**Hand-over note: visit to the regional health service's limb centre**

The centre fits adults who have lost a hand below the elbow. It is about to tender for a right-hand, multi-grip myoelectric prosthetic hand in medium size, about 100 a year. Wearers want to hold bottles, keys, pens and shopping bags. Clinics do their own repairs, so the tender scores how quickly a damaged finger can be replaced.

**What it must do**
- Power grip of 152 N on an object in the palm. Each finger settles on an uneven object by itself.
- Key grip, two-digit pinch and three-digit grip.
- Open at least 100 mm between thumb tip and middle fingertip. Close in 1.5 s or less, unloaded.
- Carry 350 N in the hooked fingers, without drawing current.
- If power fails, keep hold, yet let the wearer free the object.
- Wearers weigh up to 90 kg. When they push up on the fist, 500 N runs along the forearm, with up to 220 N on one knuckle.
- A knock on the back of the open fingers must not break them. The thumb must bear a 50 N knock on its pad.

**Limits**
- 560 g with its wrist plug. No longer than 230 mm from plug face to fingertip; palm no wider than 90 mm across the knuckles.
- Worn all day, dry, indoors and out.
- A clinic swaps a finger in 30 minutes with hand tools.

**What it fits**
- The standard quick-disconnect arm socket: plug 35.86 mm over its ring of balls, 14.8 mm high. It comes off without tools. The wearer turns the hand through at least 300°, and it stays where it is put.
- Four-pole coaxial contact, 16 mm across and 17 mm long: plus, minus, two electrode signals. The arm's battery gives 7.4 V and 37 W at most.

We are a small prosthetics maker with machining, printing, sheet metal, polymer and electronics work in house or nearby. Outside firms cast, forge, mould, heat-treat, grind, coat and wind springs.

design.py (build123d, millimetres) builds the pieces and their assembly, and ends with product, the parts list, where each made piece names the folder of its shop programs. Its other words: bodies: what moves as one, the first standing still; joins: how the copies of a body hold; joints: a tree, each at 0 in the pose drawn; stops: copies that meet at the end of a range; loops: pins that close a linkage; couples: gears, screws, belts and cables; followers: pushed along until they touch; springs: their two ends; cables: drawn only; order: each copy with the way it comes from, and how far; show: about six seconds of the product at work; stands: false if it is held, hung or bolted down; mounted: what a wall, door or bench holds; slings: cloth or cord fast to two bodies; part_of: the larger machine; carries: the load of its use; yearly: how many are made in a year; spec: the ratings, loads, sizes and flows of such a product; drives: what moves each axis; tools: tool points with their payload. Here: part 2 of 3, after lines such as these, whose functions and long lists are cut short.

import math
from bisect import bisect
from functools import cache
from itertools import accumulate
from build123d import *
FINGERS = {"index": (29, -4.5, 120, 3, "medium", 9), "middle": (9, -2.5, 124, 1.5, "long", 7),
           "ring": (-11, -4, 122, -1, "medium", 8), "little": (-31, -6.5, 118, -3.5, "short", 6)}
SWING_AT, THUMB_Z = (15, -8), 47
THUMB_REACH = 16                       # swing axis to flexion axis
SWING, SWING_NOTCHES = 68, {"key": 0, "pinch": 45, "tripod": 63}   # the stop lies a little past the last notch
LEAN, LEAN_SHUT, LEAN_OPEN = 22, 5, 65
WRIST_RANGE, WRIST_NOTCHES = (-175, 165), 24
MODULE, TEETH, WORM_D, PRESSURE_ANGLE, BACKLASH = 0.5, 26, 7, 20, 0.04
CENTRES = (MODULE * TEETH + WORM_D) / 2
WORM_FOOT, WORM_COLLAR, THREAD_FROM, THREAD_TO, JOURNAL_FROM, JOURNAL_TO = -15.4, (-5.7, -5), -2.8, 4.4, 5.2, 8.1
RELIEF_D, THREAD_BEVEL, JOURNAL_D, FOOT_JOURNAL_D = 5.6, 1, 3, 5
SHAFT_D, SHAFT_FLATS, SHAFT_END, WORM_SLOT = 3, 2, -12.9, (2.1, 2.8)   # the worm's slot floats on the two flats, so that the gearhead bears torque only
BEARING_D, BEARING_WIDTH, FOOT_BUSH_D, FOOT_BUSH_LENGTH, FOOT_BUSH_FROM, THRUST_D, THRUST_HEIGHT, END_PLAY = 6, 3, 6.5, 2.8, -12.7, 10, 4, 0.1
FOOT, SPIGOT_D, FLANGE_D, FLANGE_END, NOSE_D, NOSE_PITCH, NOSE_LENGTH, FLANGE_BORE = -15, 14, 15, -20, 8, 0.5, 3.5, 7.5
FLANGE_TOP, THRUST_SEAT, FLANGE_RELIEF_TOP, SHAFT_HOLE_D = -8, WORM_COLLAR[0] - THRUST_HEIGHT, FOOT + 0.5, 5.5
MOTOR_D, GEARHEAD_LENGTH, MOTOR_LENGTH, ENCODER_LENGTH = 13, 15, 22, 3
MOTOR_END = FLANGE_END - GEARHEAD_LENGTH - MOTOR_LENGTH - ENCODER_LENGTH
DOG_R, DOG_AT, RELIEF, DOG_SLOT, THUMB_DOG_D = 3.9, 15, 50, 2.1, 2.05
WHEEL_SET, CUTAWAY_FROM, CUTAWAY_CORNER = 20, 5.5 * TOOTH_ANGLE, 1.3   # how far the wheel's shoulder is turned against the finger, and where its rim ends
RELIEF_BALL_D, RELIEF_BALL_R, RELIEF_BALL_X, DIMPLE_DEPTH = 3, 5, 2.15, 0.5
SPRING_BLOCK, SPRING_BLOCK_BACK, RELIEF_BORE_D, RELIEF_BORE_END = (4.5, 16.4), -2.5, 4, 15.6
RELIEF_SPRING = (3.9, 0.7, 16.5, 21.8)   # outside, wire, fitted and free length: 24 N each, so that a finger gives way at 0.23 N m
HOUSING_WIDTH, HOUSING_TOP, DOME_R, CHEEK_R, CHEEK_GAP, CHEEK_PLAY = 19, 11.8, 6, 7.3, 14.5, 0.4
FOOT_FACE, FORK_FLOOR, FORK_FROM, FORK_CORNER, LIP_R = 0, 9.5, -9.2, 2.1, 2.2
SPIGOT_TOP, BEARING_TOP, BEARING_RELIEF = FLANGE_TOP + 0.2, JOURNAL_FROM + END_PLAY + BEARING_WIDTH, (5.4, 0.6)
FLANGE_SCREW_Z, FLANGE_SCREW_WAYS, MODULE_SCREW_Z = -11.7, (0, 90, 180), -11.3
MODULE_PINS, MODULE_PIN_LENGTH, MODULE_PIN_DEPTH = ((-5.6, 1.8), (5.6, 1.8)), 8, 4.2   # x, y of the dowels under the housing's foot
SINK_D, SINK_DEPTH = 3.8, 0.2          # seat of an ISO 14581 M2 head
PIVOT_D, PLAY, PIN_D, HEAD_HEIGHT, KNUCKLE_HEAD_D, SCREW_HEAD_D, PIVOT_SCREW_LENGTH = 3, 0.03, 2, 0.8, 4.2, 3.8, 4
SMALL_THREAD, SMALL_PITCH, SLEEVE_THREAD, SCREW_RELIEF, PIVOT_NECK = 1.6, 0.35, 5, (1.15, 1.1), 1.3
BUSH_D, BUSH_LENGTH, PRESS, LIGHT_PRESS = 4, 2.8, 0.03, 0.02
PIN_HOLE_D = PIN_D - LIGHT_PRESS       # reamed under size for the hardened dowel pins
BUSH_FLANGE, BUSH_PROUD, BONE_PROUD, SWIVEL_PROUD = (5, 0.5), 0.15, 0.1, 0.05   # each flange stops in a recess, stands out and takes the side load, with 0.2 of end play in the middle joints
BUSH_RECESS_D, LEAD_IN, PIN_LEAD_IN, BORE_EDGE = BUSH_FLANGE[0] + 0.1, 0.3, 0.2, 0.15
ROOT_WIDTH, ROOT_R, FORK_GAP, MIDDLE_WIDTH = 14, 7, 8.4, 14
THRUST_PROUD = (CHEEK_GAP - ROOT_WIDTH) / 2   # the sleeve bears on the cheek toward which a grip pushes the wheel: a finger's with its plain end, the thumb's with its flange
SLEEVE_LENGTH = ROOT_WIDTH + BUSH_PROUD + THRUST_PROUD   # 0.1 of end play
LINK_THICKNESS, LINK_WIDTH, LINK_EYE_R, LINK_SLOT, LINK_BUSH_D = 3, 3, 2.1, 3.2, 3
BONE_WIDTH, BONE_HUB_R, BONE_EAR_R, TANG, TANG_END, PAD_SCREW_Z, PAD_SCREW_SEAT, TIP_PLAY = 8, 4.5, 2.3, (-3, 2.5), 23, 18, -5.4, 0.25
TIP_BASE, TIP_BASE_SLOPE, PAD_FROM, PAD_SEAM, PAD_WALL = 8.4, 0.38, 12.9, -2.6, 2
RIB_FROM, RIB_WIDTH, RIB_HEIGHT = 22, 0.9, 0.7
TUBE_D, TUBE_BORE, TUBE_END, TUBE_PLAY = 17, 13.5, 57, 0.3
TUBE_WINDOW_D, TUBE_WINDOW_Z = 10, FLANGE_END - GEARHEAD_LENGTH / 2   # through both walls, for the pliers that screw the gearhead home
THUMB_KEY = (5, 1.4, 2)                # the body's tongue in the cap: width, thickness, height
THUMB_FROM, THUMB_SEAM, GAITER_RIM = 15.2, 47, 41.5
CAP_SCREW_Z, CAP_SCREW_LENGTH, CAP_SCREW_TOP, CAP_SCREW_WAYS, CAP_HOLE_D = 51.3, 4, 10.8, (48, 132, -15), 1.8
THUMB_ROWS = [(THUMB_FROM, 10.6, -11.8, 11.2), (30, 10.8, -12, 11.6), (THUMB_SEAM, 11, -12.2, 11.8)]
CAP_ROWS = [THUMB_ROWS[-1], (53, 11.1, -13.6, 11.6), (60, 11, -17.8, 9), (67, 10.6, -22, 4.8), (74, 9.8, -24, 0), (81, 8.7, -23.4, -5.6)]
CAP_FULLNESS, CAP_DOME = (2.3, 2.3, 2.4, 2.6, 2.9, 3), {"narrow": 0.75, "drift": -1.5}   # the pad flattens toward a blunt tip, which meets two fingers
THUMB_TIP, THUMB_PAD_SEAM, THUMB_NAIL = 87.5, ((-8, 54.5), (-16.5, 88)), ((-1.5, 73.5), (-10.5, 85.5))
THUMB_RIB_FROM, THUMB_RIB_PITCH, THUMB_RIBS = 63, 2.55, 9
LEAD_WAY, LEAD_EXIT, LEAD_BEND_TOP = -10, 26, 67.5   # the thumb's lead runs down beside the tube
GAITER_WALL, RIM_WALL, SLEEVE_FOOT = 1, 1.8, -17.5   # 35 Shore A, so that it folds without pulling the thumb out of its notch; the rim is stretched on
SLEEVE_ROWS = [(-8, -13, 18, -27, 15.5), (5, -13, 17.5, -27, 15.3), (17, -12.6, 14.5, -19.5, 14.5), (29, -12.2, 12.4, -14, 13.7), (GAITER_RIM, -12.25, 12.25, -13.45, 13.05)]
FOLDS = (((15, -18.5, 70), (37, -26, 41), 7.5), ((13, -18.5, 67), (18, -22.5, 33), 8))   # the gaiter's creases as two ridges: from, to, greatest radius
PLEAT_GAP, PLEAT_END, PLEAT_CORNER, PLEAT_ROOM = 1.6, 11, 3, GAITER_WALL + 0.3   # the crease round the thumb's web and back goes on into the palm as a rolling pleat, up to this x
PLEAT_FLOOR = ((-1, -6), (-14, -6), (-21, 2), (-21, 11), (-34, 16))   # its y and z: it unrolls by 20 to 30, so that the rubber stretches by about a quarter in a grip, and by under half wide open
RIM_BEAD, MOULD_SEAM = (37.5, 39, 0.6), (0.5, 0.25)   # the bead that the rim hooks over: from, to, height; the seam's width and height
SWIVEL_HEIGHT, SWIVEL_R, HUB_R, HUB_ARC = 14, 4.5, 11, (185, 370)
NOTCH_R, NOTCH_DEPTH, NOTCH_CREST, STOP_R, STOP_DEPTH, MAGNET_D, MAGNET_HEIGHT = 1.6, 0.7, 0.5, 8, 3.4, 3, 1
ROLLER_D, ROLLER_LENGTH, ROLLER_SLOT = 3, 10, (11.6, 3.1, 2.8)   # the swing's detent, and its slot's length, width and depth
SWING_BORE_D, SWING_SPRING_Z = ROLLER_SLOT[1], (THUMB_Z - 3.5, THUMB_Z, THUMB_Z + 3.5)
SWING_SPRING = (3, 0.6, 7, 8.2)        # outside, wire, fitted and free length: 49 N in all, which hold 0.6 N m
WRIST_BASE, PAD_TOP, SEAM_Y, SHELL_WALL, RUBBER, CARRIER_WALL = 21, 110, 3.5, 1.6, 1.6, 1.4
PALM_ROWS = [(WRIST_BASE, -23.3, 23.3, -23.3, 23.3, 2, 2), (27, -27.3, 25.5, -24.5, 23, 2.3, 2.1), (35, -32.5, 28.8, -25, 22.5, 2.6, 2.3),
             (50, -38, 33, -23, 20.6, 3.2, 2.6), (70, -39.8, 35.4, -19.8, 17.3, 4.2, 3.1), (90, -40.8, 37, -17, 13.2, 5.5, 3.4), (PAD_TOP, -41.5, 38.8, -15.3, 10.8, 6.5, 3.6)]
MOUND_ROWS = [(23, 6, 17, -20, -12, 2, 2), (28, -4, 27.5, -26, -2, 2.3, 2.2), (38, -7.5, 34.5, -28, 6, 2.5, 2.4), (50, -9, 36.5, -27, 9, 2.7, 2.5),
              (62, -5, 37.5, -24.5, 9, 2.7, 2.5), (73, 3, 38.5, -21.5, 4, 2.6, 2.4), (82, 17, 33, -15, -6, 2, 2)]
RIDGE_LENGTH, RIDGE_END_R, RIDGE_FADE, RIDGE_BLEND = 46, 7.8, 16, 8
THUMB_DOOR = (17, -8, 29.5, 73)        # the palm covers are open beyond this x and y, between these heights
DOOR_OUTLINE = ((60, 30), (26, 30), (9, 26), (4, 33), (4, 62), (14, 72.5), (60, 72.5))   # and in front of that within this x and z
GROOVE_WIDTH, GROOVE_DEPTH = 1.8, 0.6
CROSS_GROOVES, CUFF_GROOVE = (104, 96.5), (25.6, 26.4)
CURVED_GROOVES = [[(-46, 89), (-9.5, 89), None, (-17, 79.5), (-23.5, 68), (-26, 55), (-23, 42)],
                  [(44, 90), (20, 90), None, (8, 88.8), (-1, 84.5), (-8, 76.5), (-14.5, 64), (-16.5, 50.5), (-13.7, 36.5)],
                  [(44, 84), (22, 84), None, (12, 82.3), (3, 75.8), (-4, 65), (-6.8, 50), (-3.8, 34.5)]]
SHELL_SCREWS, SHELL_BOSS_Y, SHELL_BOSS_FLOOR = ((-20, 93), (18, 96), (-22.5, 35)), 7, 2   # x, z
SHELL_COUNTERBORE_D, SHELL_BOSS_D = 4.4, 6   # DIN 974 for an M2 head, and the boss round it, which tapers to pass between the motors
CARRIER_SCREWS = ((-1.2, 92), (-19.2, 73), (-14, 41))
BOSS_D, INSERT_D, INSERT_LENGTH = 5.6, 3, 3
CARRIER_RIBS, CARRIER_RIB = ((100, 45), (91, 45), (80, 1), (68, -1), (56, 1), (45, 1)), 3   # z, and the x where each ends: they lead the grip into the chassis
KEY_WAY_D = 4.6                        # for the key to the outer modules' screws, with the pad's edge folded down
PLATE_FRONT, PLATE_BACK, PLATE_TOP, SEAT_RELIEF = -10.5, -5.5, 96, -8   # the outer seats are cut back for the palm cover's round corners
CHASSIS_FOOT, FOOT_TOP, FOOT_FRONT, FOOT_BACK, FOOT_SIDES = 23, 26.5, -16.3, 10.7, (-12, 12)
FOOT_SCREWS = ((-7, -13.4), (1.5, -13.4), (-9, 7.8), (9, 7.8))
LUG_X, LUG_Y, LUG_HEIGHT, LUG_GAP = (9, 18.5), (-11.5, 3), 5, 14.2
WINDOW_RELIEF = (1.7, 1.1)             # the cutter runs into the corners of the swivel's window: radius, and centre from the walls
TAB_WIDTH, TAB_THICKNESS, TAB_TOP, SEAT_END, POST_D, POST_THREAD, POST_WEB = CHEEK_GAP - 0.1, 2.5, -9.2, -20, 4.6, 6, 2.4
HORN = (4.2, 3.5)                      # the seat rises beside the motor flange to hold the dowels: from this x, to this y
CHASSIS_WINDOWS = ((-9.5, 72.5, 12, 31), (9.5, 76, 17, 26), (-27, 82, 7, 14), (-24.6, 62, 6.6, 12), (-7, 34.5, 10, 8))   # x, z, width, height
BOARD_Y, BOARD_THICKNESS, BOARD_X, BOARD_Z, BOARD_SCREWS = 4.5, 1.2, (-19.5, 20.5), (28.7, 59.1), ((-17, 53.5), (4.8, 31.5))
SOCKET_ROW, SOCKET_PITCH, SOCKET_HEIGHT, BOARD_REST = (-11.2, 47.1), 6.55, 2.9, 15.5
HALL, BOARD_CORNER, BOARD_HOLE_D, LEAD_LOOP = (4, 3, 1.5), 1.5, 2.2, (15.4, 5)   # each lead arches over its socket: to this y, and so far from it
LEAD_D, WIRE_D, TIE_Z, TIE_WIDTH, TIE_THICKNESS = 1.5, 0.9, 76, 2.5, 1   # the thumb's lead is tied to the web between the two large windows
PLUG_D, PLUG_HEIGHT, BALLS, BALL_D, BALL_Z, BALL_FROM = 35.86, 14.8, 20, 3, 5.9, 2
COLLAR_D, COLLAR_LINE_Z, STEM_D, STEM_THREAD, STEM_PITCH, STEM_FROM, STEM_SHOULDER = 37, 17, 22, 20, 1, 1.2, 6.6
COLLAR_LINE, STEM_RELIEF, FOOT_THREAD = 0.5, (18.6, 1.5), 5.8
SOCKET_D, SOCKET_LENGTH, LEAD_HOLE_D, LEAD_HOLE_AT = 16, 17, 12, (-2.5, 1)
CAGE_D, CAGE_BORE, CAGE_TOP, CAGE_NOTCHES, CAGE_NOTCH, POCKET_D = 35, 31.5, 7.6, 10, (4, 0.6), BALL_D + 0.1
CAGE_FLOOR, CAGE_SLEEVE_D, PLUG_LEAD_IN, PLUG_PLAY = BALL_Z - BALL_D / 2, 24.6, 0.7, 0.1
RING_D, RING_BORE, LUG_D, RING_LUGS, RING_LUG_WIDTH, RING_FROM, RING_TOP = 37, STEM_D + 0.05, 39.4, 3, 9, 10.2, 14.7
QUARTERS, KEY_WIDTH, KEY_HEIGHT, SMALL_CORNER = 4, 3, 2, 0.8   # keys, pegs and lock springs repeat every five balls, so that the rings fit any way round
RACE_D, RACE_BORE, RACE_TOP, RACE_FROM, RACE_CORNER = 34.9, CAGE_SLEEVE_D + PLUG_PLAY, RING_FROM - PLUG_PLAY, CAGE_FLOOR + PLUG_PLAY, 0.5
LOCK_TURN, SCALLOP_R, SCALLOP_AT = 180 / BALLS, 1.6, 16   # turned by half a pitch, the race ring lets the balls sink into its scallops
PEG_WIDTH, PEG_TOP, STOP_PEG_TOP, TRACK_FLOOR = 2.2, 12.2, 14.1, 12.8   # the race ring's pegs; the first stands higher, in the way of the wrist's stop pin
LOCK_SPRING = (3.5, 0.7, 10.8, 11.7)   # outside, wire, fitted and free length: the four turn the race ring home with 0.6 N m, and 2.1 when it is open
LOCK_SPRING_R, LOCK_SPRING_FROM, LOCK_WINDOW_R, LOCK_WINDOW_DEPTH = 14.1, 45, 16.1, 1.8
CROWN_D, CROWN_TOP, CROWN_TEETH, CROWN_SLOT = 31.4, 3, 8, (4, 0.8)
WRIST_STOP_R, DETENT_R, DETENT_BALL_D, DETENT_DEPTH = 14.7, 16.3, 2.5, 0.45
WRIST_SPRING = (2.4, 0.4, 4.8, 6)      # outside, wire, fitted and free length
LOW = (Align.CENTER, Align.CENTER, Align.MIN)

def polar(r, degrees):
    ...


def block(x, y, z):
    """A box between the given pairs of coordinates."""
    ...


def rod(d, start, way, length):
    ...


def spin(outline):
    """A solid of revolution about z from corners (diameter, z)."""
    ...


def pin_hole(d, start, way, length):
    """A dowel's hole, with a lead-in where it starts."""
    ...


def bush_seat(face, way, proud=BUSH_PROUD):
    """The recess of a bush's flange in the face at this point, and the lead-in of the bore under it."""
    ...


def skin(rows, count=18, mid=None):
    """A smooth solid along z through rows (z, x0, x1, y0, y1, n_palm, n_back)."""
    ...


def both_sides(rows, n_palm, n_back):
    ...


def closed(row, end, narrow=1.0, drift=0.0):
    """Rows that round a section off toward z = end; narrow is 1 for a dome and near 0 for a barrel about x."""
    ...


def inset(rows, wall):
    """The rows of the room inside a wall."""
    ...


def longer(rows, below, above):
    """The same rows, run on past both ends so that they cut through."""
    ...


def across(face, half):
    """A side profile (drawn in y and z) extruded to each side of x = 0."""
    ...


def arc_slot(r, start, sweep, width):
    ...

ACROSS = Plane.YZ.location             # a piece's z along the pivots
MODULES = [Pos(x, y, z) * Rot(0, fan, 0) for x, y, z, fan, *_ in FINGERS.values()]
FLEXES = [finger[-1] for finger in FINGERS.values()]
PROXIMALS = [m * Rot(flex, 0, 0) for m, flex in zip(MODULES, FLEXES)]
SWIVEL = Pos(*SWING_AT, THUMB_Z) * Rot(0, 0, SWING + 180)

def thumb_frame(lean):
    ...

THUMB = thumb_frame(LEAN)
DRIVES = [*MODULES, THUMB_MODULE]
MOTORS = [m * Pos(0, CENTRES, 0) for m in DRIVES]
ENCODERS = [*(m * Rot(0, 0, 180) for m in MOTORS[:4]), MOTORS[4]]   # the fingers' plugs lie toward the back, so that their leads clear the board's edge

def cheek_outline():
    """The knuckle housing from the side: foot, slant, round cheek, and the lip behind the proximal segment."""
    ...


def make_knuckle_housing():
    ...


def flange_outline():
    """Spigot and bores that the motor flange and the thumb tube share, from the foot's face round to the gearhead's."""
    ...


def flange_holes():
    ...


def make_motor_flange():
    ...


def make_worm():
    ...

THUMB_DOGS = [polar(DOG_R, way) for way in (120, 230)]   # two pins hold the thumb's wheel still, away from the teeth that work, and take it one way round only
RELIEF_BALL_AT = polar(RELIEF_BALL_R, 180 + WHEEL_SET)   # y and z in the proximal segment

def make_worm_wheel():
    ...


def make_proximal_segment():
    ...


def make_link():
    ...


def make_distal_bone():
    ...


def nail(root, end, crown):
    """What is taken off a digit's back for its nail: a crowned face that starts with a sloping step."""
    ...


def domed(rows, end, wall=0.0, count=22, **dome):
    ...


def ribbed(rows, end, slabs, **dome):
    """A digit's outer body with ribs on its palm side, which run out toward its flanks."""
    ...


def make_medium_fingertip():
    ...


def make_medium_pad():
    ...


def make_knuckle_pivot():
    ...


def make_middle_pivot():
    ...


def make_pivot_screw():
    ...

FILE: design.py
def bush_body(outside, pin, length):
    """A bush from the corners (diameter, z) of its outside, with a lead-in at its far end and at both ends of its bore"""
    bore, d = pin + PLAY, outside[-1][0]
    with BuildPart() as bush:
        add(spin([*outside, (d, length - PIN_LEAD_IN), (d - PIN_LEAD_IN, length), (bore + 2 * BORE_EDGE, length), (bore, length - BORE_EDGE), (bore, BORE_EDGE), (bore + 2 * BORE_EDGE, 0)]))
    return bush.part


def flanged(d):
    flange_d, height = BUSH_FLANGE
    return [(flange_d - 2 * BUSH_PROUD, 0), (flange_d, BUSH_PROUD), (flange_d, height), (d, height)]


def make_bush():
    return bush_body(flanged(BUSH_D + PRESS), PIVOT_D, BUSH_LENGTH)


def make_knuckle_sleeve():
    """One bush through both cheeks and the wheel, which it holds against the springs before the pivot comes; its neck is pressed into the first cheek."""
    neck = (ROOT_WIDTH - FORK_GAP) / 2 + BUSH_PROUD
    return bush_body([*flanged(BUSH_D + PRESS), (BUSH_D + PRESS, neck - LEAD_IN), (BUSH_D - PLAY, neck)], PIVOT_D, SLEEVE_LENGTH)


def make_link_bush():
    """As long as the link is thick, and pressed flush on a flat anvil like the dowels."""
    return bush_body([(LINK_BUSH_D + LIGHT_PRESS, 0)], PIN_D, LINK_THICKNESS)


def make_worm_bush():
    """At the worm's head; its face also takes the thrust of opening and of a blow."""
    return bush_body([(BEARING_D + PRESS, 0)], JOURNAL_D, BEARING_WIDTH)


def make_worm_foot_bush():
    return bush_body([(FOOT_BUSH_D + PRESS, 0)], FOOT_JOURNAL_D, FOOT_BUSH_LENGTH)


# ================================================================ thumb
def stop_slot():
    return arc_slot(STOP_R, 270 - SWING, SWING, DOG_SLOT)


def make_thumb_swivel():
    half, reach = SWIVEL_HEIGHT / 2, THUMB_REACH
    with BuildPart() as swivel:
        with BuildSketch(Plane.XY.offset(-half)) as outline:
            Circle(SWIVEL_R)
            with BuildLine():
                rim = CenterArc((0, 0), HUB_R, HUB_ARC[0], HUB_ARC[1] - HUB_ARC[0])
                Polyline(rim @ 1, (ROOT_WIDTH / 2, 5), (ROOT_WIDTH / 2, reach), (-ROOT_WIDTH / 2, reach), (-ROOT_WIDTH / 2, 2), rim @ 0)
            make_face()
            notches = [polar(HUB_R + NOTCH_R - NOTCH_DEPTH, swing - SWING) for swing in SWING_NOTCHES.values()]
            with Locations(notches):
                Circle(NOTCH_R, mode=Mode.SUBTRACT)
            fillet([crest for notch in notches for crest in outline.vertices().sort_by_distance((*notch, 0))[:2]], NOTCH_CREST)
        extrude(amount=SWIVEL_HEIGHT)
        add(rod(2 * ROOT_R, (-ROOT_WIDTH / 2, reach, 0), (1, 0, 0), ROOT_WIDTH))
        with BuildSketch(Plane.XY):
            with Locations((0, SWIVEL_R)):
                RectangleRounded(FORK_GAP, 25, 2.1, align=(Align.CENTER, Align.MIN))
        extrude(amount=half + 1, both=True, mode=Mode.SUBTRACT)
        add([rod(BUSH_D, (0, 0, -half), (0, 0, 1), SWIVEL_HEIGHT), *(bush_seat((0, 0, side * half), (0, 0, -side), SWIVEL_PROUD) for side in (1, -1))], mode=Mode.SUBTRACT)
        add([rod(BUSH_D, (-10, reach, 0), (1, 0, 0), 20), bush_seat((ROOT_WIDTH / 2, reach, 0), (-1, 0, 0), THRUST_PROUD)], mode=Mode.SUBTRACT)
        add([pin_hole(PIN_HOLE_D, (-ROOT_WIDTH / 2, reach + y, z), (1, 0, 0), ROOT_WIDTH) for y, z in THUMB_DOGS], mode=Mode.SUBTRACT)
        extrude(Pos(0, 0, -half) * stop_slot(), amount=STOP_DEPTH, dir=(0, 0, 1), mode=Mode.SUBTRACT)
        add(rod(MAGNET_D + 0.1, (*MAGNET_AT, half), (0, 0, -1), MAGNET_HEIGHT + 0.1), mode=Mode.SUBTRACT)
    return swivel.part


MAGNET_AT = polar(STOP_R, 270 - SWING)


def cap_screw_holes(d):
    return [rod(d, (*polar(6, way), CAP_SCREW_Z), (*polar(1, way), 0), 10) for way in CAP_SCREW_WAYS]


def make_thumb_tube():
    with BuildPart() as tube:   # the thumb's bone: a motor flange that runs on round the gearmotor
        add(spin([*flange_outline(), (TUBE_BORE, FLANGE_END), (TUBE_BORE, -TUBE_END), (TUBE_D - 0.8, -TUBE_END), (TUBE_D, -TUBE_END + 0.4), (TUBE_D, FOOT)]))
        add([*flange_holes(), *(Rot(0, 180, 0) * hole for hole in cap_screw_holes(SMALL_THREAD))], mode=Mode.SUBTRACT)
        add(rod(TUBE_WINDOW_D, (-TUBE_D, 0, TUBE_WINDOW_Z), (1, 0, 0), 2 * TUBE_D), mode=Mode.SUBTRACT)
    return tube.part


def thumb_key(play=0.0):
    width, thickness, height = THUMB_KEY
    return block((-width / 2 - play, width / 2 + play), (0, (TUBE_D + TUBE_PLAY) / 2 + thickness + play), (THUMB_SEAM - 1, THUMB_SEAM + height + play))


def rim_bead(stretch=0.0):
    start, end, height = RIM_BEAD
    return skin(inset(both_sides([(z, *THUMB_ROWS[-1][1:]) for z in (start, end)], 2.3, 2.3), stretch - height), 2)


def make_thumb_body():
    with BuildPart() as body:   # shut in between knuckle and cap, so that it slides off when the motor is changed
        add([skin(both_sides(THUMB_ROWS, 2.3, 2.3), 5), rim_bead(), thumb_key()])
        add(rod(TUBE_D + TUBE_PLAY, (0, 0, 0), (0, 0, 1), 60), mode=Mode.SUBTRACT)
        add(block((-1.5, 1.5), (LEAD_WAY - 0.8, 0), (0, 60)), mode=Mode.SUBTRACT)
        add(block((-1.5, 1.5), (-15, 0), (0, LEAD_EXIT)), mode=Mode.SUBTRACT)
        with Locations((0, THUMB_ROWS[-1][3], THUMB_SEAM)):
            Box(0.4, 0.8, 16, mode=Mode.SUBTRACT)
    return body.part


def cap_rows():
    return [both_sides([row], n_palm, 2.3)[0] for row, n_palm in zip(CAP_ROWS, CAP_FULLNESS)]


@cache
def thumb_pad_forms():
    rows = cap_rows()
    slabs = [Rot(LEAN, 0, 0) * block((-12, 12), (-6, 14.4), (z, z + RIB_WIDTH)) for z in (THUMB_RIB_FROM + k * THUMB_RIB_PITCH for k in range(THUMB_RIBS))]
    (y0, z0), (y1, z1) = THUMB_PAD_SEAM
    with BuildSketch() as side:
        Polygon((-45, z0 - 10), (y0, z0), (y1, z1), (y1 - 2, z1 + 8), (-45, z1 + 8), align=None)
        fillet(side.vertices().sort_by_distance((y0, z0, 0))[0], 3)
    return ribbed(rows, THUMB_TIP, slabs, **CAP_DOME), across(side.face(), 22), domed(longer(rows, -3, 0), THUMB_TIP, PAD_WALL, 14, **CAP_DOME)


def make_thumb_pad():
    outer, region, core = thumb_pad_forms()
    with BuildPart() as pad:
        add(outer)
        add(region, mode=Mode.INTERSECT)
        add(core, mode=Mode.SUBTRACT)
    return pad.part


def make_thumb_cap():
    _, region, core = thumb_pad_forms()
    with BuildPart() as cap:
        add(domed(cap_rows(), THUMB_TIP, **CAP_DOME))
        add([region.cut(core), nail(*THUMB_NAIL, 20)], mode=Mode.SUBTRACT)
        add(spin([(0, 45), (TUBE_D + TUBE_PLAY, 45), (TUBE_D + TUBE_PLAY, TUBE_END), (TUBE_BORE + 0.5, TUBE_END), (TUBE_BORE + 0.5, 1 - MOTOR_END), (0, 3 - MOTOR_END)]), mode=Mode.SUBTRACT)
        with BuildSketch(Plane.YZ):   # room for the lead's bend
            Polygon((LEAD_WAY - 0.9, 45), (1, 45), (1, LEAD_BEND_TOP - 4), (-3, LEAD_BEND_TOP), (LEAD_WAY - 0.9, LEAD_BEND_TOP), align=None)
        extrude(amount=2.5, both=True, mode=Mode.SUBTRACT)
        add([*cap_screw_holes(CAP_HOLE_D), thumb_key(TUBE_PLAY / 2)], mode=Mode.SUBTRACT)
    return cap.part


# ================================================================ palm
@cache
def palm_body(depth=0.0):
    """The palm's outer body, or what lies the given depth under its skin."""
    return skin(longer(inset(PALM_ROWS, depth), depth / 4, depth / 4) if depth else PALM_ROWS, 14, 0)


@cache
def gaiter_sleeve(depth=0.0):
    """The sleeve along the thumb, or what lies the given depth under its skin."""
    rows = inset([(*r, 2.3, 2.3) for r in SLEEVE_ROWS], depth)
    if depth > 0:
        rows = longer([*rows[:-1], inset(rows, RIM_WALL - depth)[-1]], 0, 0.5)
    return THUMB * skin([*reversed(list(closed(rows[0], SLEEVE_FOOT + depth))), *rows], 18)


@cache
def pleat(wall=0.0):
    """The sleeve with the pleat's gap round it."""
    (y0, _), (y1, _) = PLEAT_FLOOR[0], PLEAT_FLOOR[-1]
    with BuildSketch() as side:
        Polygon(*reversed(PLEAT_FLOOR), (y0, GAITER_RIM - 5), (y1, GAITER_RIM - 5), align=None)
        fillet(side.vertices().filter_by_position(Axis.X, y1 + 1, y0 - 1), PLEAT_CORNER)
        if wall:
            offset(amount=wall)
    return gaiter_sleeve(-PLEAT_GAP - wall) & THUMB * Pos(PLEAT_END - 20, 0, 0) * across(side.face(), 20 + wall)


@cache
def gaiter_forms():
    """The gaiter's outer body, a sleeve on a low mound; its room; and the palm, which it stands on and its pleat hangs into."""
    def fold(start, end, r):
        way = Vector(end) - Vector(start)
        with BuildPart() as ridge:
            with BuildSketch(Plane.XZ):
                Ellipse(r, way.length / 2 + 4)
                split(bisect_by=Plane.YZ)
            revolve(axis=Axis.Z)
        return Plane(Vector(start) + way / 2, z_dir=way).location * ridge.part
    width, height = MOULD_SEAM
    seam = gaiter_sleeve(-height) & THUMB * block((-width / 2, width / 2), (5, 30), (SLEEVE_FOOT - 1, GAITER_RIM - 0.5))
    mound, hollow = skin(MOUND_ROWS, 14).fuse(*(fold(*f) for f in FOLDS)), skin(longer(inset(MOUND_ROWS, GAITER_WALL), -1, -1), 14)
    return (mound.cut(pleat()).fuse(gaiter_sleeve()).fuse(seam), hollow.cut(pleat(GAITER_WALL)).fuse(gaiter_sleeve(GAITER_WALL)).fuse(THUMB * rim_bead(RIM_WALL - GAITER_WALL - 0.3)),
            palm_body().cut(pleat(GAITER_WALL)))


def make_gaiter():
    outer, room, palm = gaiter_forms()
    with BuildPart() as gaiter:
        add(outer)
        add(room, mode=Mode.SUBTRACT)
        add(palm, mode=Mode.SUBTRACT)
    return gaiter.part


@cache
def front_region():
    """What belongs to the palm side: in front of the seam, less the thumb's door and the knuckle housings."""
    x, y, z0, z1 = THUMB_DOOR
    with BuildSketch() as side:
        offset(cheek_outline(), 0.3)
    cheeks = [m * Pos(way * 3, 0, 0) * across(side.face(), HOUSING_WIDTH / 2 + 1) for m, way in ((MODULES[0], 1), (MODULES[-1], -1))]
    return block((-60, 60), (-45, SEAM_Y), (5, 125)).cut(block((x, 70), (y, 10), (z0, z1)), *cheeks)


def thumb_door():
    with BuildSketch(Plane.XZ.offset(-THUMB_DOOR[1] - 0.5)) as door:
        Polygon(*reversed(DOOR_OUTLINE), align=None)
        fillet(door.vertices().filter_by_position(Axis.X, 0, 20), 5)
    return Solid.extrude(door.sketch.face(), (0, -40, 0)).fuse(pleat(PLEAT_ROOM))


def groove_pattern():
    """The pad's grooves as seen from the front, run through to the sides."""
    faces = []
    for points in [[(-46, z), (44, z)] for z in CROSS_GROOVES] + CURVED_GROOVES:
        with BuildSketch(Plane.XZ.offset(3)) as groove:
            with Locations([(Vector(points[0]) + Vector(points[1])) / 2]):
                SlotCenterToCenter(abs(points[1][0] - points[0][0]), GROOVE_WIDTH)
            if points[3:]:
                with BuildLine(mode=Mode.PRIVATE) as line:
                    Spline(points[1], *points[3:])
                trace(line.line, GROOVE_WIDTH - 0.1)
        faces.append(groove.sketch.face())
    return [Solid.extrude(face, (0, -30, 0)) for face in faces]


@cache
def palm_pad_forms():
    floor, cuff = palm_body(GROOVE_DEPTH), block((-60, 60), (-45, SEAM_Y + 1), CUFF_GROOVE)
    return palm_body().cut(*(groove.cut(floor) for groove in [*groove_pattern(), cuff])), front_region(), palm_body(RUBBER), thumb_door()


def make_palm_pad():
    outer, region, core, door = palm_pad_forms()
    with BuildPart() as pad:
        add(outer)
        add(region, mode=Mode.INTERSECT)
        add([core, door], mode=Mode.SUBTRACT)
    return pad.part


def collar_opening():
    return rod(COLLAR_D + 0.4, (0, 0, 15), (0, 0, 1), 10)


def motor_room():
    return spin([(0, 0), (FLANGE_D + 0.6, 0), (FLANGE_D + 0.6, FLANGE_END - 1), (MOTOR_D + 0.6, FLANGE_END - 10), (MOTOR_D + 0.6, MOTOR_END - 1), (0, MOTOR_END - 1)])


def make_palm_carrier():
    with BuildPart() as carrier:
        add(palm_body(RUBBER))
        room = palm_body(RUBBER + CARRIER_WALL) & block((-60, 60), (-40, 40), (WRIST_BASE + 1.5, 120))
        bosses = [rod(BOSS_D + 0.6, (x, PLATE_FRONT, z), (0, -1, 0), 20) for x, z in CARRIER_SCREWS]
        ribs = [block((-45, end), (-30, PLATE_FRONT), (z - CARRIER_RIB / 2, z + CARRIER_RIB / 2)) for z, end in CARRIER_RIBS]
        add(room.cut(*bosses, *ribs), mode=Mode.SUBTRACT)
        add(front_region() & block((-60, 60), (-40, 40), (WRIST_BASE, PAD_TOP - 1.5)), mode=Mode.INTERSECT)
        add([thumb_door(), collar_opening(), MOTORS[0] * motor_room()], mode=Mode.SUBTRACT)
        add(MODULES[0] * block((0, HOUSING_WIDTH + 1), (SEAT_RELIEF - FINGERS["index"][1] - 0.3, CENTRES), (SEAT_END - 3.3, 0)), mode=Mode.SUBTRACT)   # round the index finger's seat
        add([rod(INSERT_D, (x, PLATE_FRONT, z), (0, -1, 0), INSERT_LENGTH + 0.4) for x, z in CARRIER_SCREWS], mode=Mode.SUBTRACT)
        with BuildSketch([Plane(m * Plane.XZ.location) for m in (MODULES[0], MODULES[-1])]):
            with Locations((0, MODULE_SCREW_Z + KEY_WAY_D / 2)):
                SlotCenterToCenter(KEY_WAY_D, KEY_WAY_D, rotation=90)
        extrude(amount=15, mode=Mode.SUBTRACT)
    return carrier.part


def make_gaiter_saddle():
    x, y, z0, z1 = THUMB_DOOR
    d, top = HOUSING_WIDTH + 1, -HOUSING_TOP - 0.5
    dome = spin([(0, top), (d - 7.6, top), (d, top + 3.8), (d, 0), (0, 0)])   # the room of the thumb's knuckle
    with BuildPart() as saddle:   # closes the palm cover behind the thumb and carries the gaiter's foot there, so that the back shell comes off alone
        add(palm_body())
        add(block((x, 60), (y, SEAM_Y - 0.2), (z0, z1)), mode=Mode.INTERSECT)
        add([palm_body(SHELL_WALL), MOTORS[0] * motor_room()], mode=Mode.SUBTRACT)
        add([THUMB * block((-10.5, 10.5), (-19, 12), (-13, 30)), thumb_frame(LEAN_OPEN) * dome], mode=Mode.SUBTRACT)
        add(pleat(PLEAT_ROOM), mode=Mode.SUBTRACT)
    return saddle.part


def ridge(motor):
    """The ridge over a finger's motor, blended into the back just under its skin."""
    top, end = HOUSING_WIDTH / 2, FOOT - RIDGE_LENGTH
    with BuildPart() as taper:
        with BuildSketch(Plane.XZ):
            with BuildLine():
                side = Spline((top, FOOT), ((top + RIDGE_END_R) / 2, (FOOT + end) / 2), (RIDGE_END_R, end), (RIDGE_END_R / 2, end - RIDGE_FADE))
                Polyline(side @ 1, (0, end - RIDGE_FADE), (0, FOOT), side @ 0)
            make_face()
        revolve(axis=Axis.Z)
    with BuildPart() as back:
        add(skin(longer(inset(PALM_ROWS, 0.2), -0.4, -0.4), 14, 0))
        add(motor * Rot(0, 0, -90) * taper.part)
        fillet([e for e in back.edges().filter_by(GeomType.BSPLINE) if (e @ 0.5).Y > SEAM_Y and FOOT_TOP < (e @ 0.5).Z < PAD_TOP - 10], RIDGE_BLEND)
    return back.part


def make_back_shell():
    half = HOUSING_WIDTH / 2
    with BuildPart() as shell:
        add(palm_body())
        for m in MOTORS[:4]:
            add(ridge(m))
        room = (palm_body(SHELL_WALL) & block((-60, 60), (-40, 40), (WRIST_BASE + 1.5, 120))).fuse(*(m * motor_room() for m in MOTORS[:4]))
        boss = spin([(0, 0), (BOSS_D, 0), (BOSS_D, SHELL_BOSS_FLOOR / 2), (SHELL_BOSS_D, SHELL_BOSS_FLOOR), (SHELL_BOSS_D, 20), (0, 20)])
        add(room.cut(*(Pos(x, SHELL_BOSS_Y, z) * BACKWARD * boss for x, z in SHELL_SCREWS)), mode=Mode.SUBTRACT)
        add(block((-60, 60), (SEAM_Y, 40), (WRIST_BASE, 120)), mode=Mode.INTERSECT)
        add([m * block((-half - 3 * (k == 3) - 0.6, half + 3 * (k == 0) + 0.6), (-20, 20), (FOOT - 0.2, 10)) for k, m in enumerate(MOTORS[:4])], mode=Mode.SUBTRACT)
        add(collar_opening(), mode=Mode.SUBTRACT)
        for x, z in SHELL_SCREWS:
            add([rod(2.4, (x, 0, z), (0, 1, 0), 30), rod(SHELL_COUNTERBORE_D, (x, SHELL_BOSS_Y + SHELL_BOSS_FLOOR, z), (0, 1, 0), 20)], mode=Mode.SUBTRACT)
    return shell.part

LUG_Z = [(THUMB_Z - LUG_GAP / 2 - LUG_HEIGHT, THUMB_Z - LUG_GAP / 2), (THUMB_Z + LUG_GAP / 2, THUMB_Z + LUG_GAP / 2 + LUG_HEIGHT)]
POSTS = {**dict.fromkeys(SHELL_SCREWS, SHELL_BOSS_Y), **dict.fromkeys(BOARD_SCREWS, BOARD_Y)}
WINDOW_X = SWING_AT[0] - HUB_R - 0.4
ROLLER_X = SWING_AT[0] - HUB_R + NOTCH_DEPTH - ROLLER_D / 2
SWING_SPRING_X = ROLLER_X - ROLLER_D / 2
SWING_BORE_END = SWING_SPRING_X - SWING_SPRING[2]
STOP_AT = (SWING_AT[0], SWING_AT[1] + STOP_R)
LUG_UNDERSIDE = FOOT_TOP + 1.5
SWING_HOLE_TOP = 64.5                  # through to the window above, from where the pin can be pushed out


def plate_outline():
    """The chassis plate from the front, with the swivel's window and lightening holes."""
    with BuildSketch() as plate:
        Polygon((FOOT_SIDES[0], CHASSIS_FOOT), (FOOT_SIDES[1], CHASSIS_FOOT), (FOOT_SIDES[1], LUG_UNDERSIDE), (LUG_X[1], LUG_UNDERSIDE), (LUG_X[1], LUG_Z[0][1]), (WINDOW_X, LUG_Z[0][1]),
                (WINDOW_X, LUG_Z[1][0]), (LUG_X[1], LUG_Z[1][0]), (LUG_X[1], 61), (23, 68), (23, 80), (31, 90), (31, PLATE_TOP + 3.5), (-33, PLATE_TOP + 1), (-33, 76), (-29.5, 50), (-25, 34), (-21, FOOT_TOP + 3.5), (FOOT_SIDES[0], LUG_UNDERSIDE), align=None)
        for x, z, width, height in CHASSIS_WINDOWS:
            with Locations((x, z)):
                RectangleRounded(width, height, 3.2, mode=Mode.SUBTRACT)
        with Locations([(WINDOW_X + WINDOW_RELIEF[1], THUMB_Z + side * (LUG_GAP / 2 - WINDOW_RELIEF[1])) for side in (1, -1)]):
            Circle(WINDOW_RELIEF[0], mode=Mode.SUBTRACT)
    return plate.face()


def roller_slot():
    with BuildSketch(Plane.YZ.offset(WINDOW_X)) as slot:
        with Locations((SWING_AT[1], THUMB_Z)):
            SlotOverall(*ROLLER_SLOT[:2], rotation=90)
    return slot.sketch


def make_chassis():
    with BuildPart() as chassis:
        extrude(Plane.XZ.offset(-PLATE_BACK) * plate_outline(), amount=PLATE_BACK - PLATE_FRONT, dir=(0, -1, 0))
        add(block(FOOT_SIDES, (FOOT_FRONT, FOOT_BACK), (CHASSIS_FOOT, FOOT_TOP)))
        add([block(LUG_X, LUG_Y, z) for z in LUG_Z])
        add(block((BOARD_REST, LUG_X[1]), (LUG_Y[1], BOARD_Y), LUG_Z[0]))   # bears the board while the plugs are pushed in
        for m, (x, y, *_) in zip(MODULES, FINGERS.values()):   # for each finger module a seat with two dowels, and a tab between the housing's cheeks
            half = TAB_WIDTH / 2
            add(m * block((-half, half), (PLATE_FRONT - y, CENTRES - FLANGE_D / 2), (SEAT_END, FOOT)))
            add([m * block(sides, (0, HORN[1]), (SEAT_END, FOOT)) for sides in ((-half, -HORN[0]), (HORN[0], half))])
            add(m * block((-half, half), (PLATE_FRONT - y, PLATE_BACK - y), (SEAT_END - (8 if abs(x) < 20 else 3), SEAT_END)))
            add(m * block((-half, half), (FOOT_FACE - TAB_THICKNESS, FOOT_FACE), (FOOT, TAB_TOP)))
            add(m * rod(2.2, (0, -10, MODULE_SCREW_Z), (0, 1, 0), 20), mode=Mode.SUBTRACT)
            add([m * rod(PIN_HOLE_D, (*place, FOOT), (0, 0, -1), FOOT - SEAT_END + 0.6) for place in MODULE_PINS], mode=Mode.SUBTRACT)   # no countersink passes the tab: the dowels' own chamfers lead
        x, z = BOARD_SCREWS[1]
        add(block((x - POST_WEB / 2, x + POST_WEB / 2), (PLATE_BACK, BOARD_Y), (FOOT_TOP, z)))   # a web, as no cutter passes between the foot and this post
        for (x, z), top in POSTS.items():
            add(rod(POST_D, (x, PLATE_BACK, z), (0, 1, 0), top - PLATE_BACK))
            add([rod(2, (x, top, z), (0, -1, 0), POST_THREAD), rod(1.6, (x, top, z), (0, -1, 0), POST_THREAD + 1.2)], mode=Mode.SUBTRACT)
        add([rod(2.4, (x, -15, z), (0, 1, 0), 15) for x, z in CARRIER_SCREWS], mode=Mode.SUBTRACT)
        add([rod(2.9, (x, y, CHASSIS_FOOT), (0, 0, 1), FOOT_TOP - CHASSIS_FOOT) for x, y in FOOT_SCREWS], mode=Mode.SUBTRACT)
        add(rod(LEAD_HOLE_D, (*LEAD_HOLE_AT, CHASSIS_FOOT), (0, 0, 1), FOOT_TOP - CHASSIS_FOOT), mode=Mode.SUBTRACT)
        add(pin_hole(PIVOT_D - LIGHT_PRESS, (*SWING_AT, LUG_UNDERSIDE), (0, 0, 1), SWING_HOLE_TOP - LUG_UNDERSIDE), mode=Mode.SUBTRACT)
        add(pin_hole(PIN_HOLE_D, (*STOP_AT, LUG_Z[0][0]), (0, 0, 1), LUG_HEIGHT), mode=Mode.SUBTRACT)
        extrude(roller_slot(), amount=-ROLLER_SLOT[2], mode=Mode.SUBTRACT)
        add([rod(SWING_BORE_D, (WINDOW_X, SWING_AT[1], z), (-1, 0, 0), WINDOW_X - SWING_BORE_END) for z in SWING_SPRING_Z], mode=Mode.SUBTRACT)
        add(block((0, 30), (STOP_AT[1] - HALL[1] / 2, LUG_Y[1]), (LUG_Z[1][0], LUG_Z[1][0] + HALL[2] + 0.1)), mode=Mode.SUBTRACT)   # the Hall switch's ledge
        add([block(sides, (PLATE_FRONT, SEAT_RELIEF), (80, 120)) for sides in ((31, 40), (-40, -35))], mode=Mode.SUBTRACT)
    return chassis.part


def make_control_board():
    with BuildPart() as board:   # x as in the hand, y downward
        with BuildSketch():
            with Locations((BOARD_X[0], -BOARD_Z[1])):
                RectangleRounded(BOARD_X[1] - BOARD_X[0], BOARD_Z[1] - BOARD_Z[0], BOARD_CORNER, align=Align.MIN)
            with Locations([(x, -z) for x, z in BOARD_SCREWS]):
                Circle(BOARD_HOLE_D / 2, mode=Mode.SUBTRACT)
        extrude(amount=BOARD_THICKNESS)
    return board.part


# ================================================================ wrist
BALL_R, TRACK_D = (PLUG_D - BALL_D) / 2, PLUG_D - 2 * BALL_D
DETENT_WAYS = range(30, 390, 45)
DETENT_Z = RING_TOP - DETENT_DEPTH + DETENT_BALL_D / 2
DETENT_TOP = DETENT_Z + DETENT_BALL_D / 2 + WRIST_SPRING[2]
WRIST_STOP_WAY = 90
WRIST_STOP_AT = polar(WRIST_STOP_R, WRIST_STOP_WAY)
PIN_TRACK = (2 * WRIST_STOP_R + PEG_WIDTH + PLUG_PLAY, 2 * WRIST_STOP_R - PEG_WIDTH - PLUG_PLAY)


def make_wrist_collar():
    (neck, relief), line = STEM_RELIEF, COLLAR_LINE
    with BuildPart() as collar:
        add(spin([(SOCKET_D + 0.6, STEM_FROM), (STEM_THREAD - 1.2, STEM_FROM), (STEM_THREAD, STEM_FROM + 0.6), (STEM_THREAD, STEM_SHOULDER - relief), (neck, STEM_SHOULDER - relief),
                  (neck, STEM_SHOULDER), (STEM_D - 0.45, STEM_SHOULDER), (STEM_D - 0.05, STEM_SHOULDER + 0.2), (STEM_D - 0.05, PLUG_HEIGHT), (COLLAR_D - 0.6, PLUG_HEIGHT), (COLLAR_D, PLUG_HEIGHT + 0.3),
                  (COLLAR_D, COLLAR_LINE_Z), (COLLAR_D - line, COLLAR_LINE_Z), (COLLAR_D - line, COLLAR_LINE_Z + line), (COLLAR_D, COLLAR_LINE_Z + line), (COLLAR_D, CHASSIS_FOOT), (LEAD_HOLE_D, CHASSIS_FOOT),
                  (LEAD_HOLE_D, STEM_FROM + SOCKET_LENGTH), (SOCKET_D, STEM_FROM + SOCKET_LENGTH), (SOCKET_D, STEM_FROM + 0.3)]))
        for x, y in FOOT_SCREWS:
            add([rod(2.5, (x, y, CHASSIS_FOOT), (0, 0, -1), FOOT_THREAD), rod(2.05, (x, y, CHASSIS_FOOT), (0, 0, -1), FOOT_THREAD + 1.2)], mode=Mode.SUBTRACT)
        add([rod(DETENT_BALL_D + 0.1, (*polar(DETENT_R, way), DETENT_TOP), (0, 0, -1), DETENT_TOP - PLUG_HEIGHT) for way in DETENT_WAYS], mode=Mode.SUBTRACT)
        add(pin_hole(PIN_HOLE_D, (*WRIST_STOP_AT, CHASSIS_FOOT), (0, 0, -1), CHASSIS_FOOT - PLUG_HEIGHT), mode=Mode.SUBTRACT)
    return collar.part


DEAD_ANGLE = 360 + WRIST_RANGE[0] - WRIST_RANGE[1]
PEG_SWEEP = DEAD_ANGLE - 4 * math.degrees(math.asin((PIN_D + PEG_WIDTH) / 4 / WRIST_STOP_R))
PEG_WAYS = [WRIST_STOP_WAY + WRIST_RANGE[1] + DEAD_ANGLE / 2 + 360 / QUARTERS * k for k in range(QUARTERS)]
LOCK_SPRINGS = [Rot(0, 0, LOCK_SPRING_FROM + 360 / QUARTERS * k) * Pos(LOCK_SPRING_R, -LOCK_SPRING[2] / 2, RING_FROM) * Rot(-90, 0, 0) for k in range(QUARTERS)]


def peg_outline(way, travel=0.0, play=0.0):
    return arc_slot(WRIST_STOP_R, way - PEG_SWEEP / 2, PEG_SWEEP + travel, PEG_WIDTH + play)


def lock_windows(z):
    """Each lock spring lies half in the race ring and half in the lugged ring; the cutter runs into the windows' corners."""
    half, inward = LOCK_SPRING[2] / 2, 0.7 * SMALL_CORNER
    with BuildSketch(Plane.XY.offset(z)) as windows:
        with PolarLocations(LOCK_WINDOW_R, QUARTERS, LOCK_SPRING_FROM):
            Rectangle(LOCK_WINDOW_R - STEM_D / 2 + 2.5, 2 * half, align=(Align.MAX, Align.CENTER))
            with Locations([(-inward, side * (half - inward)) for side in (1, -1)]):
                Circle(SMALL_CORNER)
    return windows.sketch


def key_slots():
    with BuildSketch(Plane.XY.offset(RING_FROM)) as slots:
        with PolarLocations(CAGE_SLEEVE_D / 2 + SMALL_CORNER, QUARTERS):
            RectangleRounded(4.5, KEY_WIDTH + PLUG_PLAY / 2, SMALL_CORNER, align=(Align.MAX, Align.CENTER))
    return slots.sketch


def race_blank(stock=0.0):
    track = TRACK_D + stock
    return spin([(RACE_BORE, RACE_FROM + LEAD_IN), (RACE_BORE + 2 * LEAD_IN, RACE_FROM), (track, RACE_FROM), (track, CAGE_TOP - RACE_CORNER + stock / 2), (TRACK_D + 2 * RACE_CORNER, CAGE_TOP),
                 (RACE_D, CAGE_TOP), (RACE_D, RACE_TOP), (RACE_BORE, RACE_TOP)])


def make_race_ring():
    with BuildPart() as race:   # holds the balls out in the groove of the arm's socket; only its rim shows
        add(race_blank())
        with BuildSketch(Plane.XY.offset(CAGE_TOP)):
            with PolarLocations(SCALLOP_AT, BALLS, BALL_FROM - LOCK_TURN):
                Circle(SCALLOP_R)
        extrude(amount=RACE_FROM - CAGE_TOP, mode=Mode.SUBTRACT)
        extrude(lock_windows(RING_FROM), amount=-LOCK_WINDOW_DEPTH, mode=Mode.SUBTRACT)
        for k, way in enumerate(PEG_WAYS):
            extrude(Pos(0, 0, RACE_TOP) * peg_outline(way), amount=(PEG_TOP if k else STOP_PEG_TOP) - RACE_TOP, dir=(0, 0, 1))
    return race.part


def make_lugged_ring():
    with BuildPart() as ring:   # its lugs key into the arm's socket, and the collar turns in its bore
        with BuildSketch(Plane.XY.offset(RING_FROM)):
            Circle(RING_D / 2)
            with PolarLocations(RING_D / 2 - 1, RING_LUGS, 7.5):
                RectangleRounded(LUG_D - RING_D + 2, RING_LUG_WIDTH, 1)
            Circle(RING_BORE / 2, mode=Mode.SUBTRACT)
            add([peg_outline(way, LOCK_TURN, PLUG_PLAY) for way in PEG_WAYS], mode=Mode.SUBTRACT)
        extrude(amount=RING_TOP - RING_FROM)
        add(tube(*PIN_TRACK, TRACK_FLOOR, RING_TOP), mode=Mode.SUBTRACT)
        extrude(lock_windows(RING_FROM), amount=LOCK_WINDOW_DEPTH, mode=Mode.SUBTRACT)
        extrude(key_slots(), amount=KEY_HEIGHT + PLUG_PLAY, mode=Mode.SUBTRACT)
        add([rod(DETENT_BALL_D, (*polar(WRIST_STOP_R, way), DETENT_Z), (*polar(1, way), 0), 6) for way in range(0, 360, 360 // WRIST_NOTCHES)], mode=Mode.SUBTRACT)
    return ring.part


def make_ball_cage():
    bore, shoulder = TRACK_D + PLUG_PLAY, CROWN_TOP + PLUG_PLAY
    with BuildPart() as cage:   # the crown turns under its floor, through which a pull on the hand goes to the balls
        add(spin([(CAGE_BORE, 0), (CAGE_D - 1, 0), (CAGE_D, 0.5), (CAGE_D, CAGE_TOP), (bore + 2 * PLUG_LEAD_IN, CAGE_TOP), (bore, CAGE_TOP - PLUG_LEAD_IN), (bore, CAGE_FLOOR),
                  (CAGE_SLEEVE_D, CAGE_FLOOR), (CAGE_SLEEVE_D, RING_FROM), (RING_BORE, RING_FROM), (RING_BORE, shoulder + LEAD_IN), (RING_BORE + 2 * LEAD_IN, shoulder), (CAGE_BORE, shoulder)]))
        with BuildSketch(Plane.XY.offset(RING_FROM)):   # its sleeve rises through the race ring and keys into the lugged ring, which fixes where the balls stand
            with PolarLocations(CAGE_SLEEVE_D / 2, QUARTERS):
                Rectangle(4, KEY_WIDTH)
            Circle(CAGE_SLEEVE_D / 2, mode=Mode.INTERSECT)
            Circle(RING_BORE / 2, mode=Mode.SUBTRACT)
        extrude(amount=KEY_HEIGHT)
        with BuildSketch(Plane.XY.offset(CAGE_FLOOR)):   # the pockets are open at the top and close over the balls on the outside
            with PolarLocations(BALL_R - 1, BALLS, BALL_FROM):
                SlotCenterToCenter(2, POCKET_D)
        extrude(amount=5, mode=Mode.SUBTRACT)
        with PolarLocations(CAGE_D / 2 - 1, CAGE_NOTCHES):
            Box(6, CAGE_NOTCH[0], 2 * CAGE_NOTCH[1], mode=Mode.SUBTRACT)
    return cage.part


def make_crown():
    with BuildPart() as crown:   # the nut that holds the plug together; its teeth take a spanner, or a powered wrist's drive
        add(spin([(STEM_THREAD, 0), (CROWN_D, 0), (CROWN_D, CROWN_TOP), (STEM_D - 0.2, CROWN_TOP), (STEM_D - 0.2, STEM_SHOULDER), (STEM_THREAD, STEM_SHOULDER)]))
        with PolarLocations(13, CROWN_TEETH):
            Box(8, CROWN_SLOT[0], 2 * CROWN_SLOT[1], mode=Mode.SUBTRACT)
    return crown.part


# ================================================================ springs and bought parts
def coil_spring(outside, wire, fitted, _):
    with BuildPart() as spring:
        Cylinder(outside / 2, fitted, align=LOW)
        Hole(outside / 2 - wire)
    return spring.part


def make_swing_spring():
    return coil_spring(*SWING_SPRING)


def make_wrist_spring():
    return coil_spring(*WRIST_SPRING)


def make_lock_spring():
    return coil_spring(*LOCK_SPRING)


def make_relief_spring():
    return coil_spring(*RELIEF_SPRING)


def keyed(outline, across_flats, top, depth):
    """A turned part with a hexagon socket."""
    with BuildPart() as screw:
        add(spin(outline))
        with BuildSketch(Plane.XY.offset(top)):
            RegularPolygon(across_flats / 2, 6, major_radius=False)
        extrude(amount=-depth, mode=Mode.SUBTRACT)
    return screw.part


def cap_screw(length):
    """ISO 4762 M2."""
    return keyed([(0, -length), (1.52, -length), (2, 0.24 - length), (2, 0), (3.8, 0), (3.8, 1.8), (3.5, 2), (0, 2)], 1.5, 2, 1.1)


def make_foot_screw():
    """ISO 7380 M2.5 x 8."""
    return keyed([(0, -8), (1.9, -8), (2.5, -7.7), (2.5, 0), (4.7, 0), (4.7, 0.2), (4.3, 0.55), (1.9, 1.4), (0, 1.4)], 1.5, 1.4, 0.9)


def make_flange_screw():
    return keyed([(0, -5), (1.6, -5), (2, -4.8), (2, -(SINK_D - 2) / 2), (SINK_D, 0), (0, 0)], 1.3, 0, 0.7)


def grub_screw(d, length):
    return keyed([(0, -length), (0.75 * d, -length), (d, 0.12 * d - length), (d, 0), (0, 0)], 0.7, 0, 0.55 * d)


def dowel(d, length):
    return spin([(0, 0), (0.8 * d, 0), (d, 0.1 * d), (d, length - 0.1 * d), (0.8 * d, length), (0, length)])


def tube(outside, bore, z0, z1):
    return spin([(bore, z0), (outside, z0), (outside, z1), (bore, z1)])


def make_gearhead():
    top, end = FLANGE_END + NOSE_LENGTH, FLANGE_END - GEARHEAD_LENGTH
    return spin([(0, end), (MOTOR_D, end), (MOTOR_D, FLANGE_END), (NOSE_D, FLANGE_END), (NOSE_D, top), (SHAFT_D + 0.04, top), (SHAFT_D + 0.04, top - 8), (0, top - 8)])


def make_motor():
    top = FLANGE_END - GEARHEAD_LENGTH
    return spin([(0, top), (MOTOR_D - 0.6, top), (MOTOR_D - 0.6, top - 4), (MOTOR_D, top - 4), (MOTOR_D, top - MOTOR_LENGTH), (0, top - MOTOR_LENGTH)])


def make_encoder():
    with BuildPart() as encoder:
        add(spin([(0, MOTOR_END + ENCODER_LENGTH), (MOTOR_D, MOTOR_END + ENCODER_LENGTH), (MOTOR_D, MOTOR_END + 1.5), (MOTOR_D - 3, MOTOR_END), (0, MOTOR_END)]))
        add(block((-2.2, 2.2), (-2, 0), (MOTOR_END - 1, MOTOR_END)))
    return encoder.part


def make_gearhead_shaft():
    with BuildPart() as shaft:
        add(spin([(0, FLANGE_END + NOSE_LENGTH - 8), (SHAFT_D - 0.01, FLANGE_END + NOSE_LENGTH - 8), (SHAFT_D - 0.01, SHAFT_END - 0.2), (SHAFT_D - 0.4, SHAFT_END), (0, SHAFT_END)]))
        with Locations([(side * (SHAFT_FLATS + SHAFT_D) / 2, 0, WORM_FOOT - 0.3) for side in (1, -1)]):
            Box(SHAFT_D, SHAFT_D, SHAFT_END - WORM_FOOT + 1, align=LOW, mode=Mode.SUBTRACT)
    return shaft.part


def make_coaxial_socket():
    steps = [(8, 0), (8, 4), (7.4, 4), (7.4, 8), (6.8, 8), (6.8, 12), (6.2, 12), (6.2, 15)]   # four contact rings
    return spin([*steps, (0, 15), (0, SOCKET_LENGTH), (SOCKET_D - 0.05, SOCKET_LENGTH), (SOCKET_D - 0.05, 0)])


def make_hall_switch():
    with BuildPart() as switch:
        Box(*HALL, align=LOW)
        chamfer(switch.edges().filter_by(Axis.Y).group_by(Axis.Z)[0], 0.7)
    return switch.part


TIE_WEB = (CHASSIS_WINDOWS[0][0] + CHASSIS_WINDOWS[0][2] / 2, CHASSIS_WINDOWS[1][0] - CHASSIS_WINDOWS[1][2] / 2)
TIED_AT = (TIE_WEB[1] + LEAD_D / 2, (PLATE_FRONT + PLATE_BACK) / 2)


def make_cable_tie():
    with BuildPart() as tie:
        with BuildSketch(mode=Mode.PRIVATE) as bundle:
            Polygon((TIE_WEB[0], PLATE_FRONT), (TIE_WEB[1], PLATE_FRONT), (TIE_WEB[1] + LEAD_D + 0.3, TIED_AT[1]), (TIE_WEB[1], PLATE_BACK), (TIE_WEB[0], PLATE_BACK), align=None)
        with BuildSketch():
            offset(bundle.sketch, TIE_THICKNESS)
            with Locations((TIE_WEB[0] - 2, TIED_AT[1])):
                Rectangle(4, 4)
            add(bundle.sketch, mode=Mode.SUBTRACT)
        extrude(amount=TIE_WIDTH / 2, both=True)
    return tie.part


def facing(way):
    """Turns a piece's +z toward the given direction."""
    return Plane((0, 0, 0), z_dir=way).location


def worm_turn(wheel_angle):
    return Rot(0, 0, -90 - TEETH * wheel_angle)


ROOTS = [*PROXIMALS, SWIVEL * Pos(0, THUMB_REACH, 0)]
WHEELS = [root * ACROSS for root in ROOTS]
WORMS = [m * worm_turn(a) for m, a in zip(MOTORS, [*(flex + WHEEL_SET for flex in FLEXES), -LEAN])]
RELIEF_SEATS = [[p * Pos(side * RELIEF_BALL_X, RELIEF_BALL_AT[0], RELIEF_BORE_END - RELIEF_SPRING[2]) for side in (-1, 1)] for p in PROXIMALS]
FLIP = Rot(180, 0, 0)
BACKWARD, FORWARD = facing((0, 1, 0)), facing((0, -1, 0))

if __name__ == "__main__":
    housing, flange, worm, wheel = make_knuckle_housing(), make_motor_flange(), make_worm(), make_worm_wheel()
    proximal, link, bone, bush = make_proximal_segment(), make_link(), make_distal_bone(), make_bush()
    relief_spring, lock_spring, swing_spring = make_relief_spring(), make_lock_spring(), make_swing_spring()
    worm_bush, foot_bush, sleeve = make_worm_bush(), make_worm_foot_bush(), make_knuckle_sleeve()
    knuckle_pivot, middle_pivot, pivot_screw = make_knuckle_pivot(), make_middle_pivot(), make_pivot_screw()
    medium_tip, medium_pad, wrist_spring, link_bush = make_medium_fingertip(), make_medium_pad(), make_wrist_spring(), make_link_bush()
    gearhead, motor, encoder, shaft = make_gearhead(), make_motor(), make_encoder(), make_gearhead_shaft()
    thrust_seat = tube(THRUST_D, FOOT_JOURNAL_D + 0.2, THRUST_SEAT, THRUST_SEAT + THRUST_HEIGHT / 2)
    thrust_ring = tube(THRUST_D - 0.2, FOOT_JOURNAL_D, THRUST_SEAT + THRUST_HEIGHT / 2, WORM_COLLAR[0])
    flange_screw, module_pin, insert = make_flange_screw(), dowel(PIN_D, MODULE_PIN_LENGTH), tube(INSERT_D, 2, -INSERT_LENGTH, 0)
    m2x6, m2x8, foot_screw = cap_screw(6), cap_screw(8), make_foot_screw()
    dog_pin, link_pin, thumb_screw = dowel(PIN_D, ROOT_WIDTH), dowel(PIN_D, BONE_WIDTH), grub_screw(SMALL_THREAD, CAP_SCREW_LENGTH)
    lock_ball, wrist_ball, relief_ball = (Solid.make_sphere(d / 2) for d in (BALL_D, DETENT_BALL_D, RELIEF_BALL_D))
    assembly = Compound(children=[
        Pos() * make_race_ring(),  # Race ring-1
        Pos() * make_lugged_ring(),  # Lugged ring-1
        Pos() * make_ball_cage(),  # Ball cage-1
        *[Pos(*polar(BALL_R, BALL_FROM + 360 / BALLS * k), BALL_Z) * lock_ball for k in range(BALLS)],  # Lock ball
        *[at * lock_spring for at in LOCK_SPRINGS],  # Lock spring
        Pos() * make_wrist_collar(),  # Wrist collar-1
        Pos() * make_crown(),  # Crown-1
        Pos(0, 0, STEM_FROM) * make_coaxial_socket(),  # Coaxial socket-1
        Pos(*WRIST_STOP_AT, CHASSIS_FOOT - 10) * dowel(PIN_D, 10),  # Wrist stop pin-1
        *[Pos(*polar(DETENT_R, way), DETENT_Z) * wrist_ball for way in DETENT_WAYS],  # Wrist ball
        *[Pos(*polar(DETENT_R, way), DETENT_Z + DETENT_BALL_D / 2) * wrist_spring for way in DETENT_WAYS],  # Wrist spring
        Pos() * make_chassis(),  # Chassis-1
        *[Pos(x, y, FOOT_TOP) * foot_screw for x, y in FOOT_SCREWS],  # Foot screw
        *[m * Pos(*place, SEAT_END) * module_pin for m in MODULES for place in MODULE_PINS],  # Module pin
        *[m * housing for m in DRIVES],  # Knuckle housing
        *[m * flange for m in MOTORS[:4]],  # Motor flange
        MOTORS[4] * make_thumb_tube(),  # Thumb tube-1
        *[m * Rot(0, 0, way) * Pos(HOUSING_WIDTH / 2 - SINK_DEPTH, 0, FLANGE_SCREW_Z) * Rot(0, 90, 0) * flange_screw for m in MOTORS for way in FLANGE_SCREW_WAYS],  # Flange screw
        *[m * gearhead for m in MOTORS],  # Gearhead
        *[m * motor for m in MOTORS],  # Motor
        *[at * encoder for at in ENCODERS],  # Encoder
        *[w * shaft for w in WORMS],  # Gearhead shaft
        *[m * thrust_seat for m in MOTORS],  # Thrust bearing seat ring
        *[w * thrust_ring for w in WORMS],  # Thrust bearing shaft ring
        *[w * worm for w in WORMS],  # Worm
        *[m * Pos(0, 0, BEARING_TOP - BEARING_WIDTH) * worm_bush for m in MOTORS],  # Worm bush
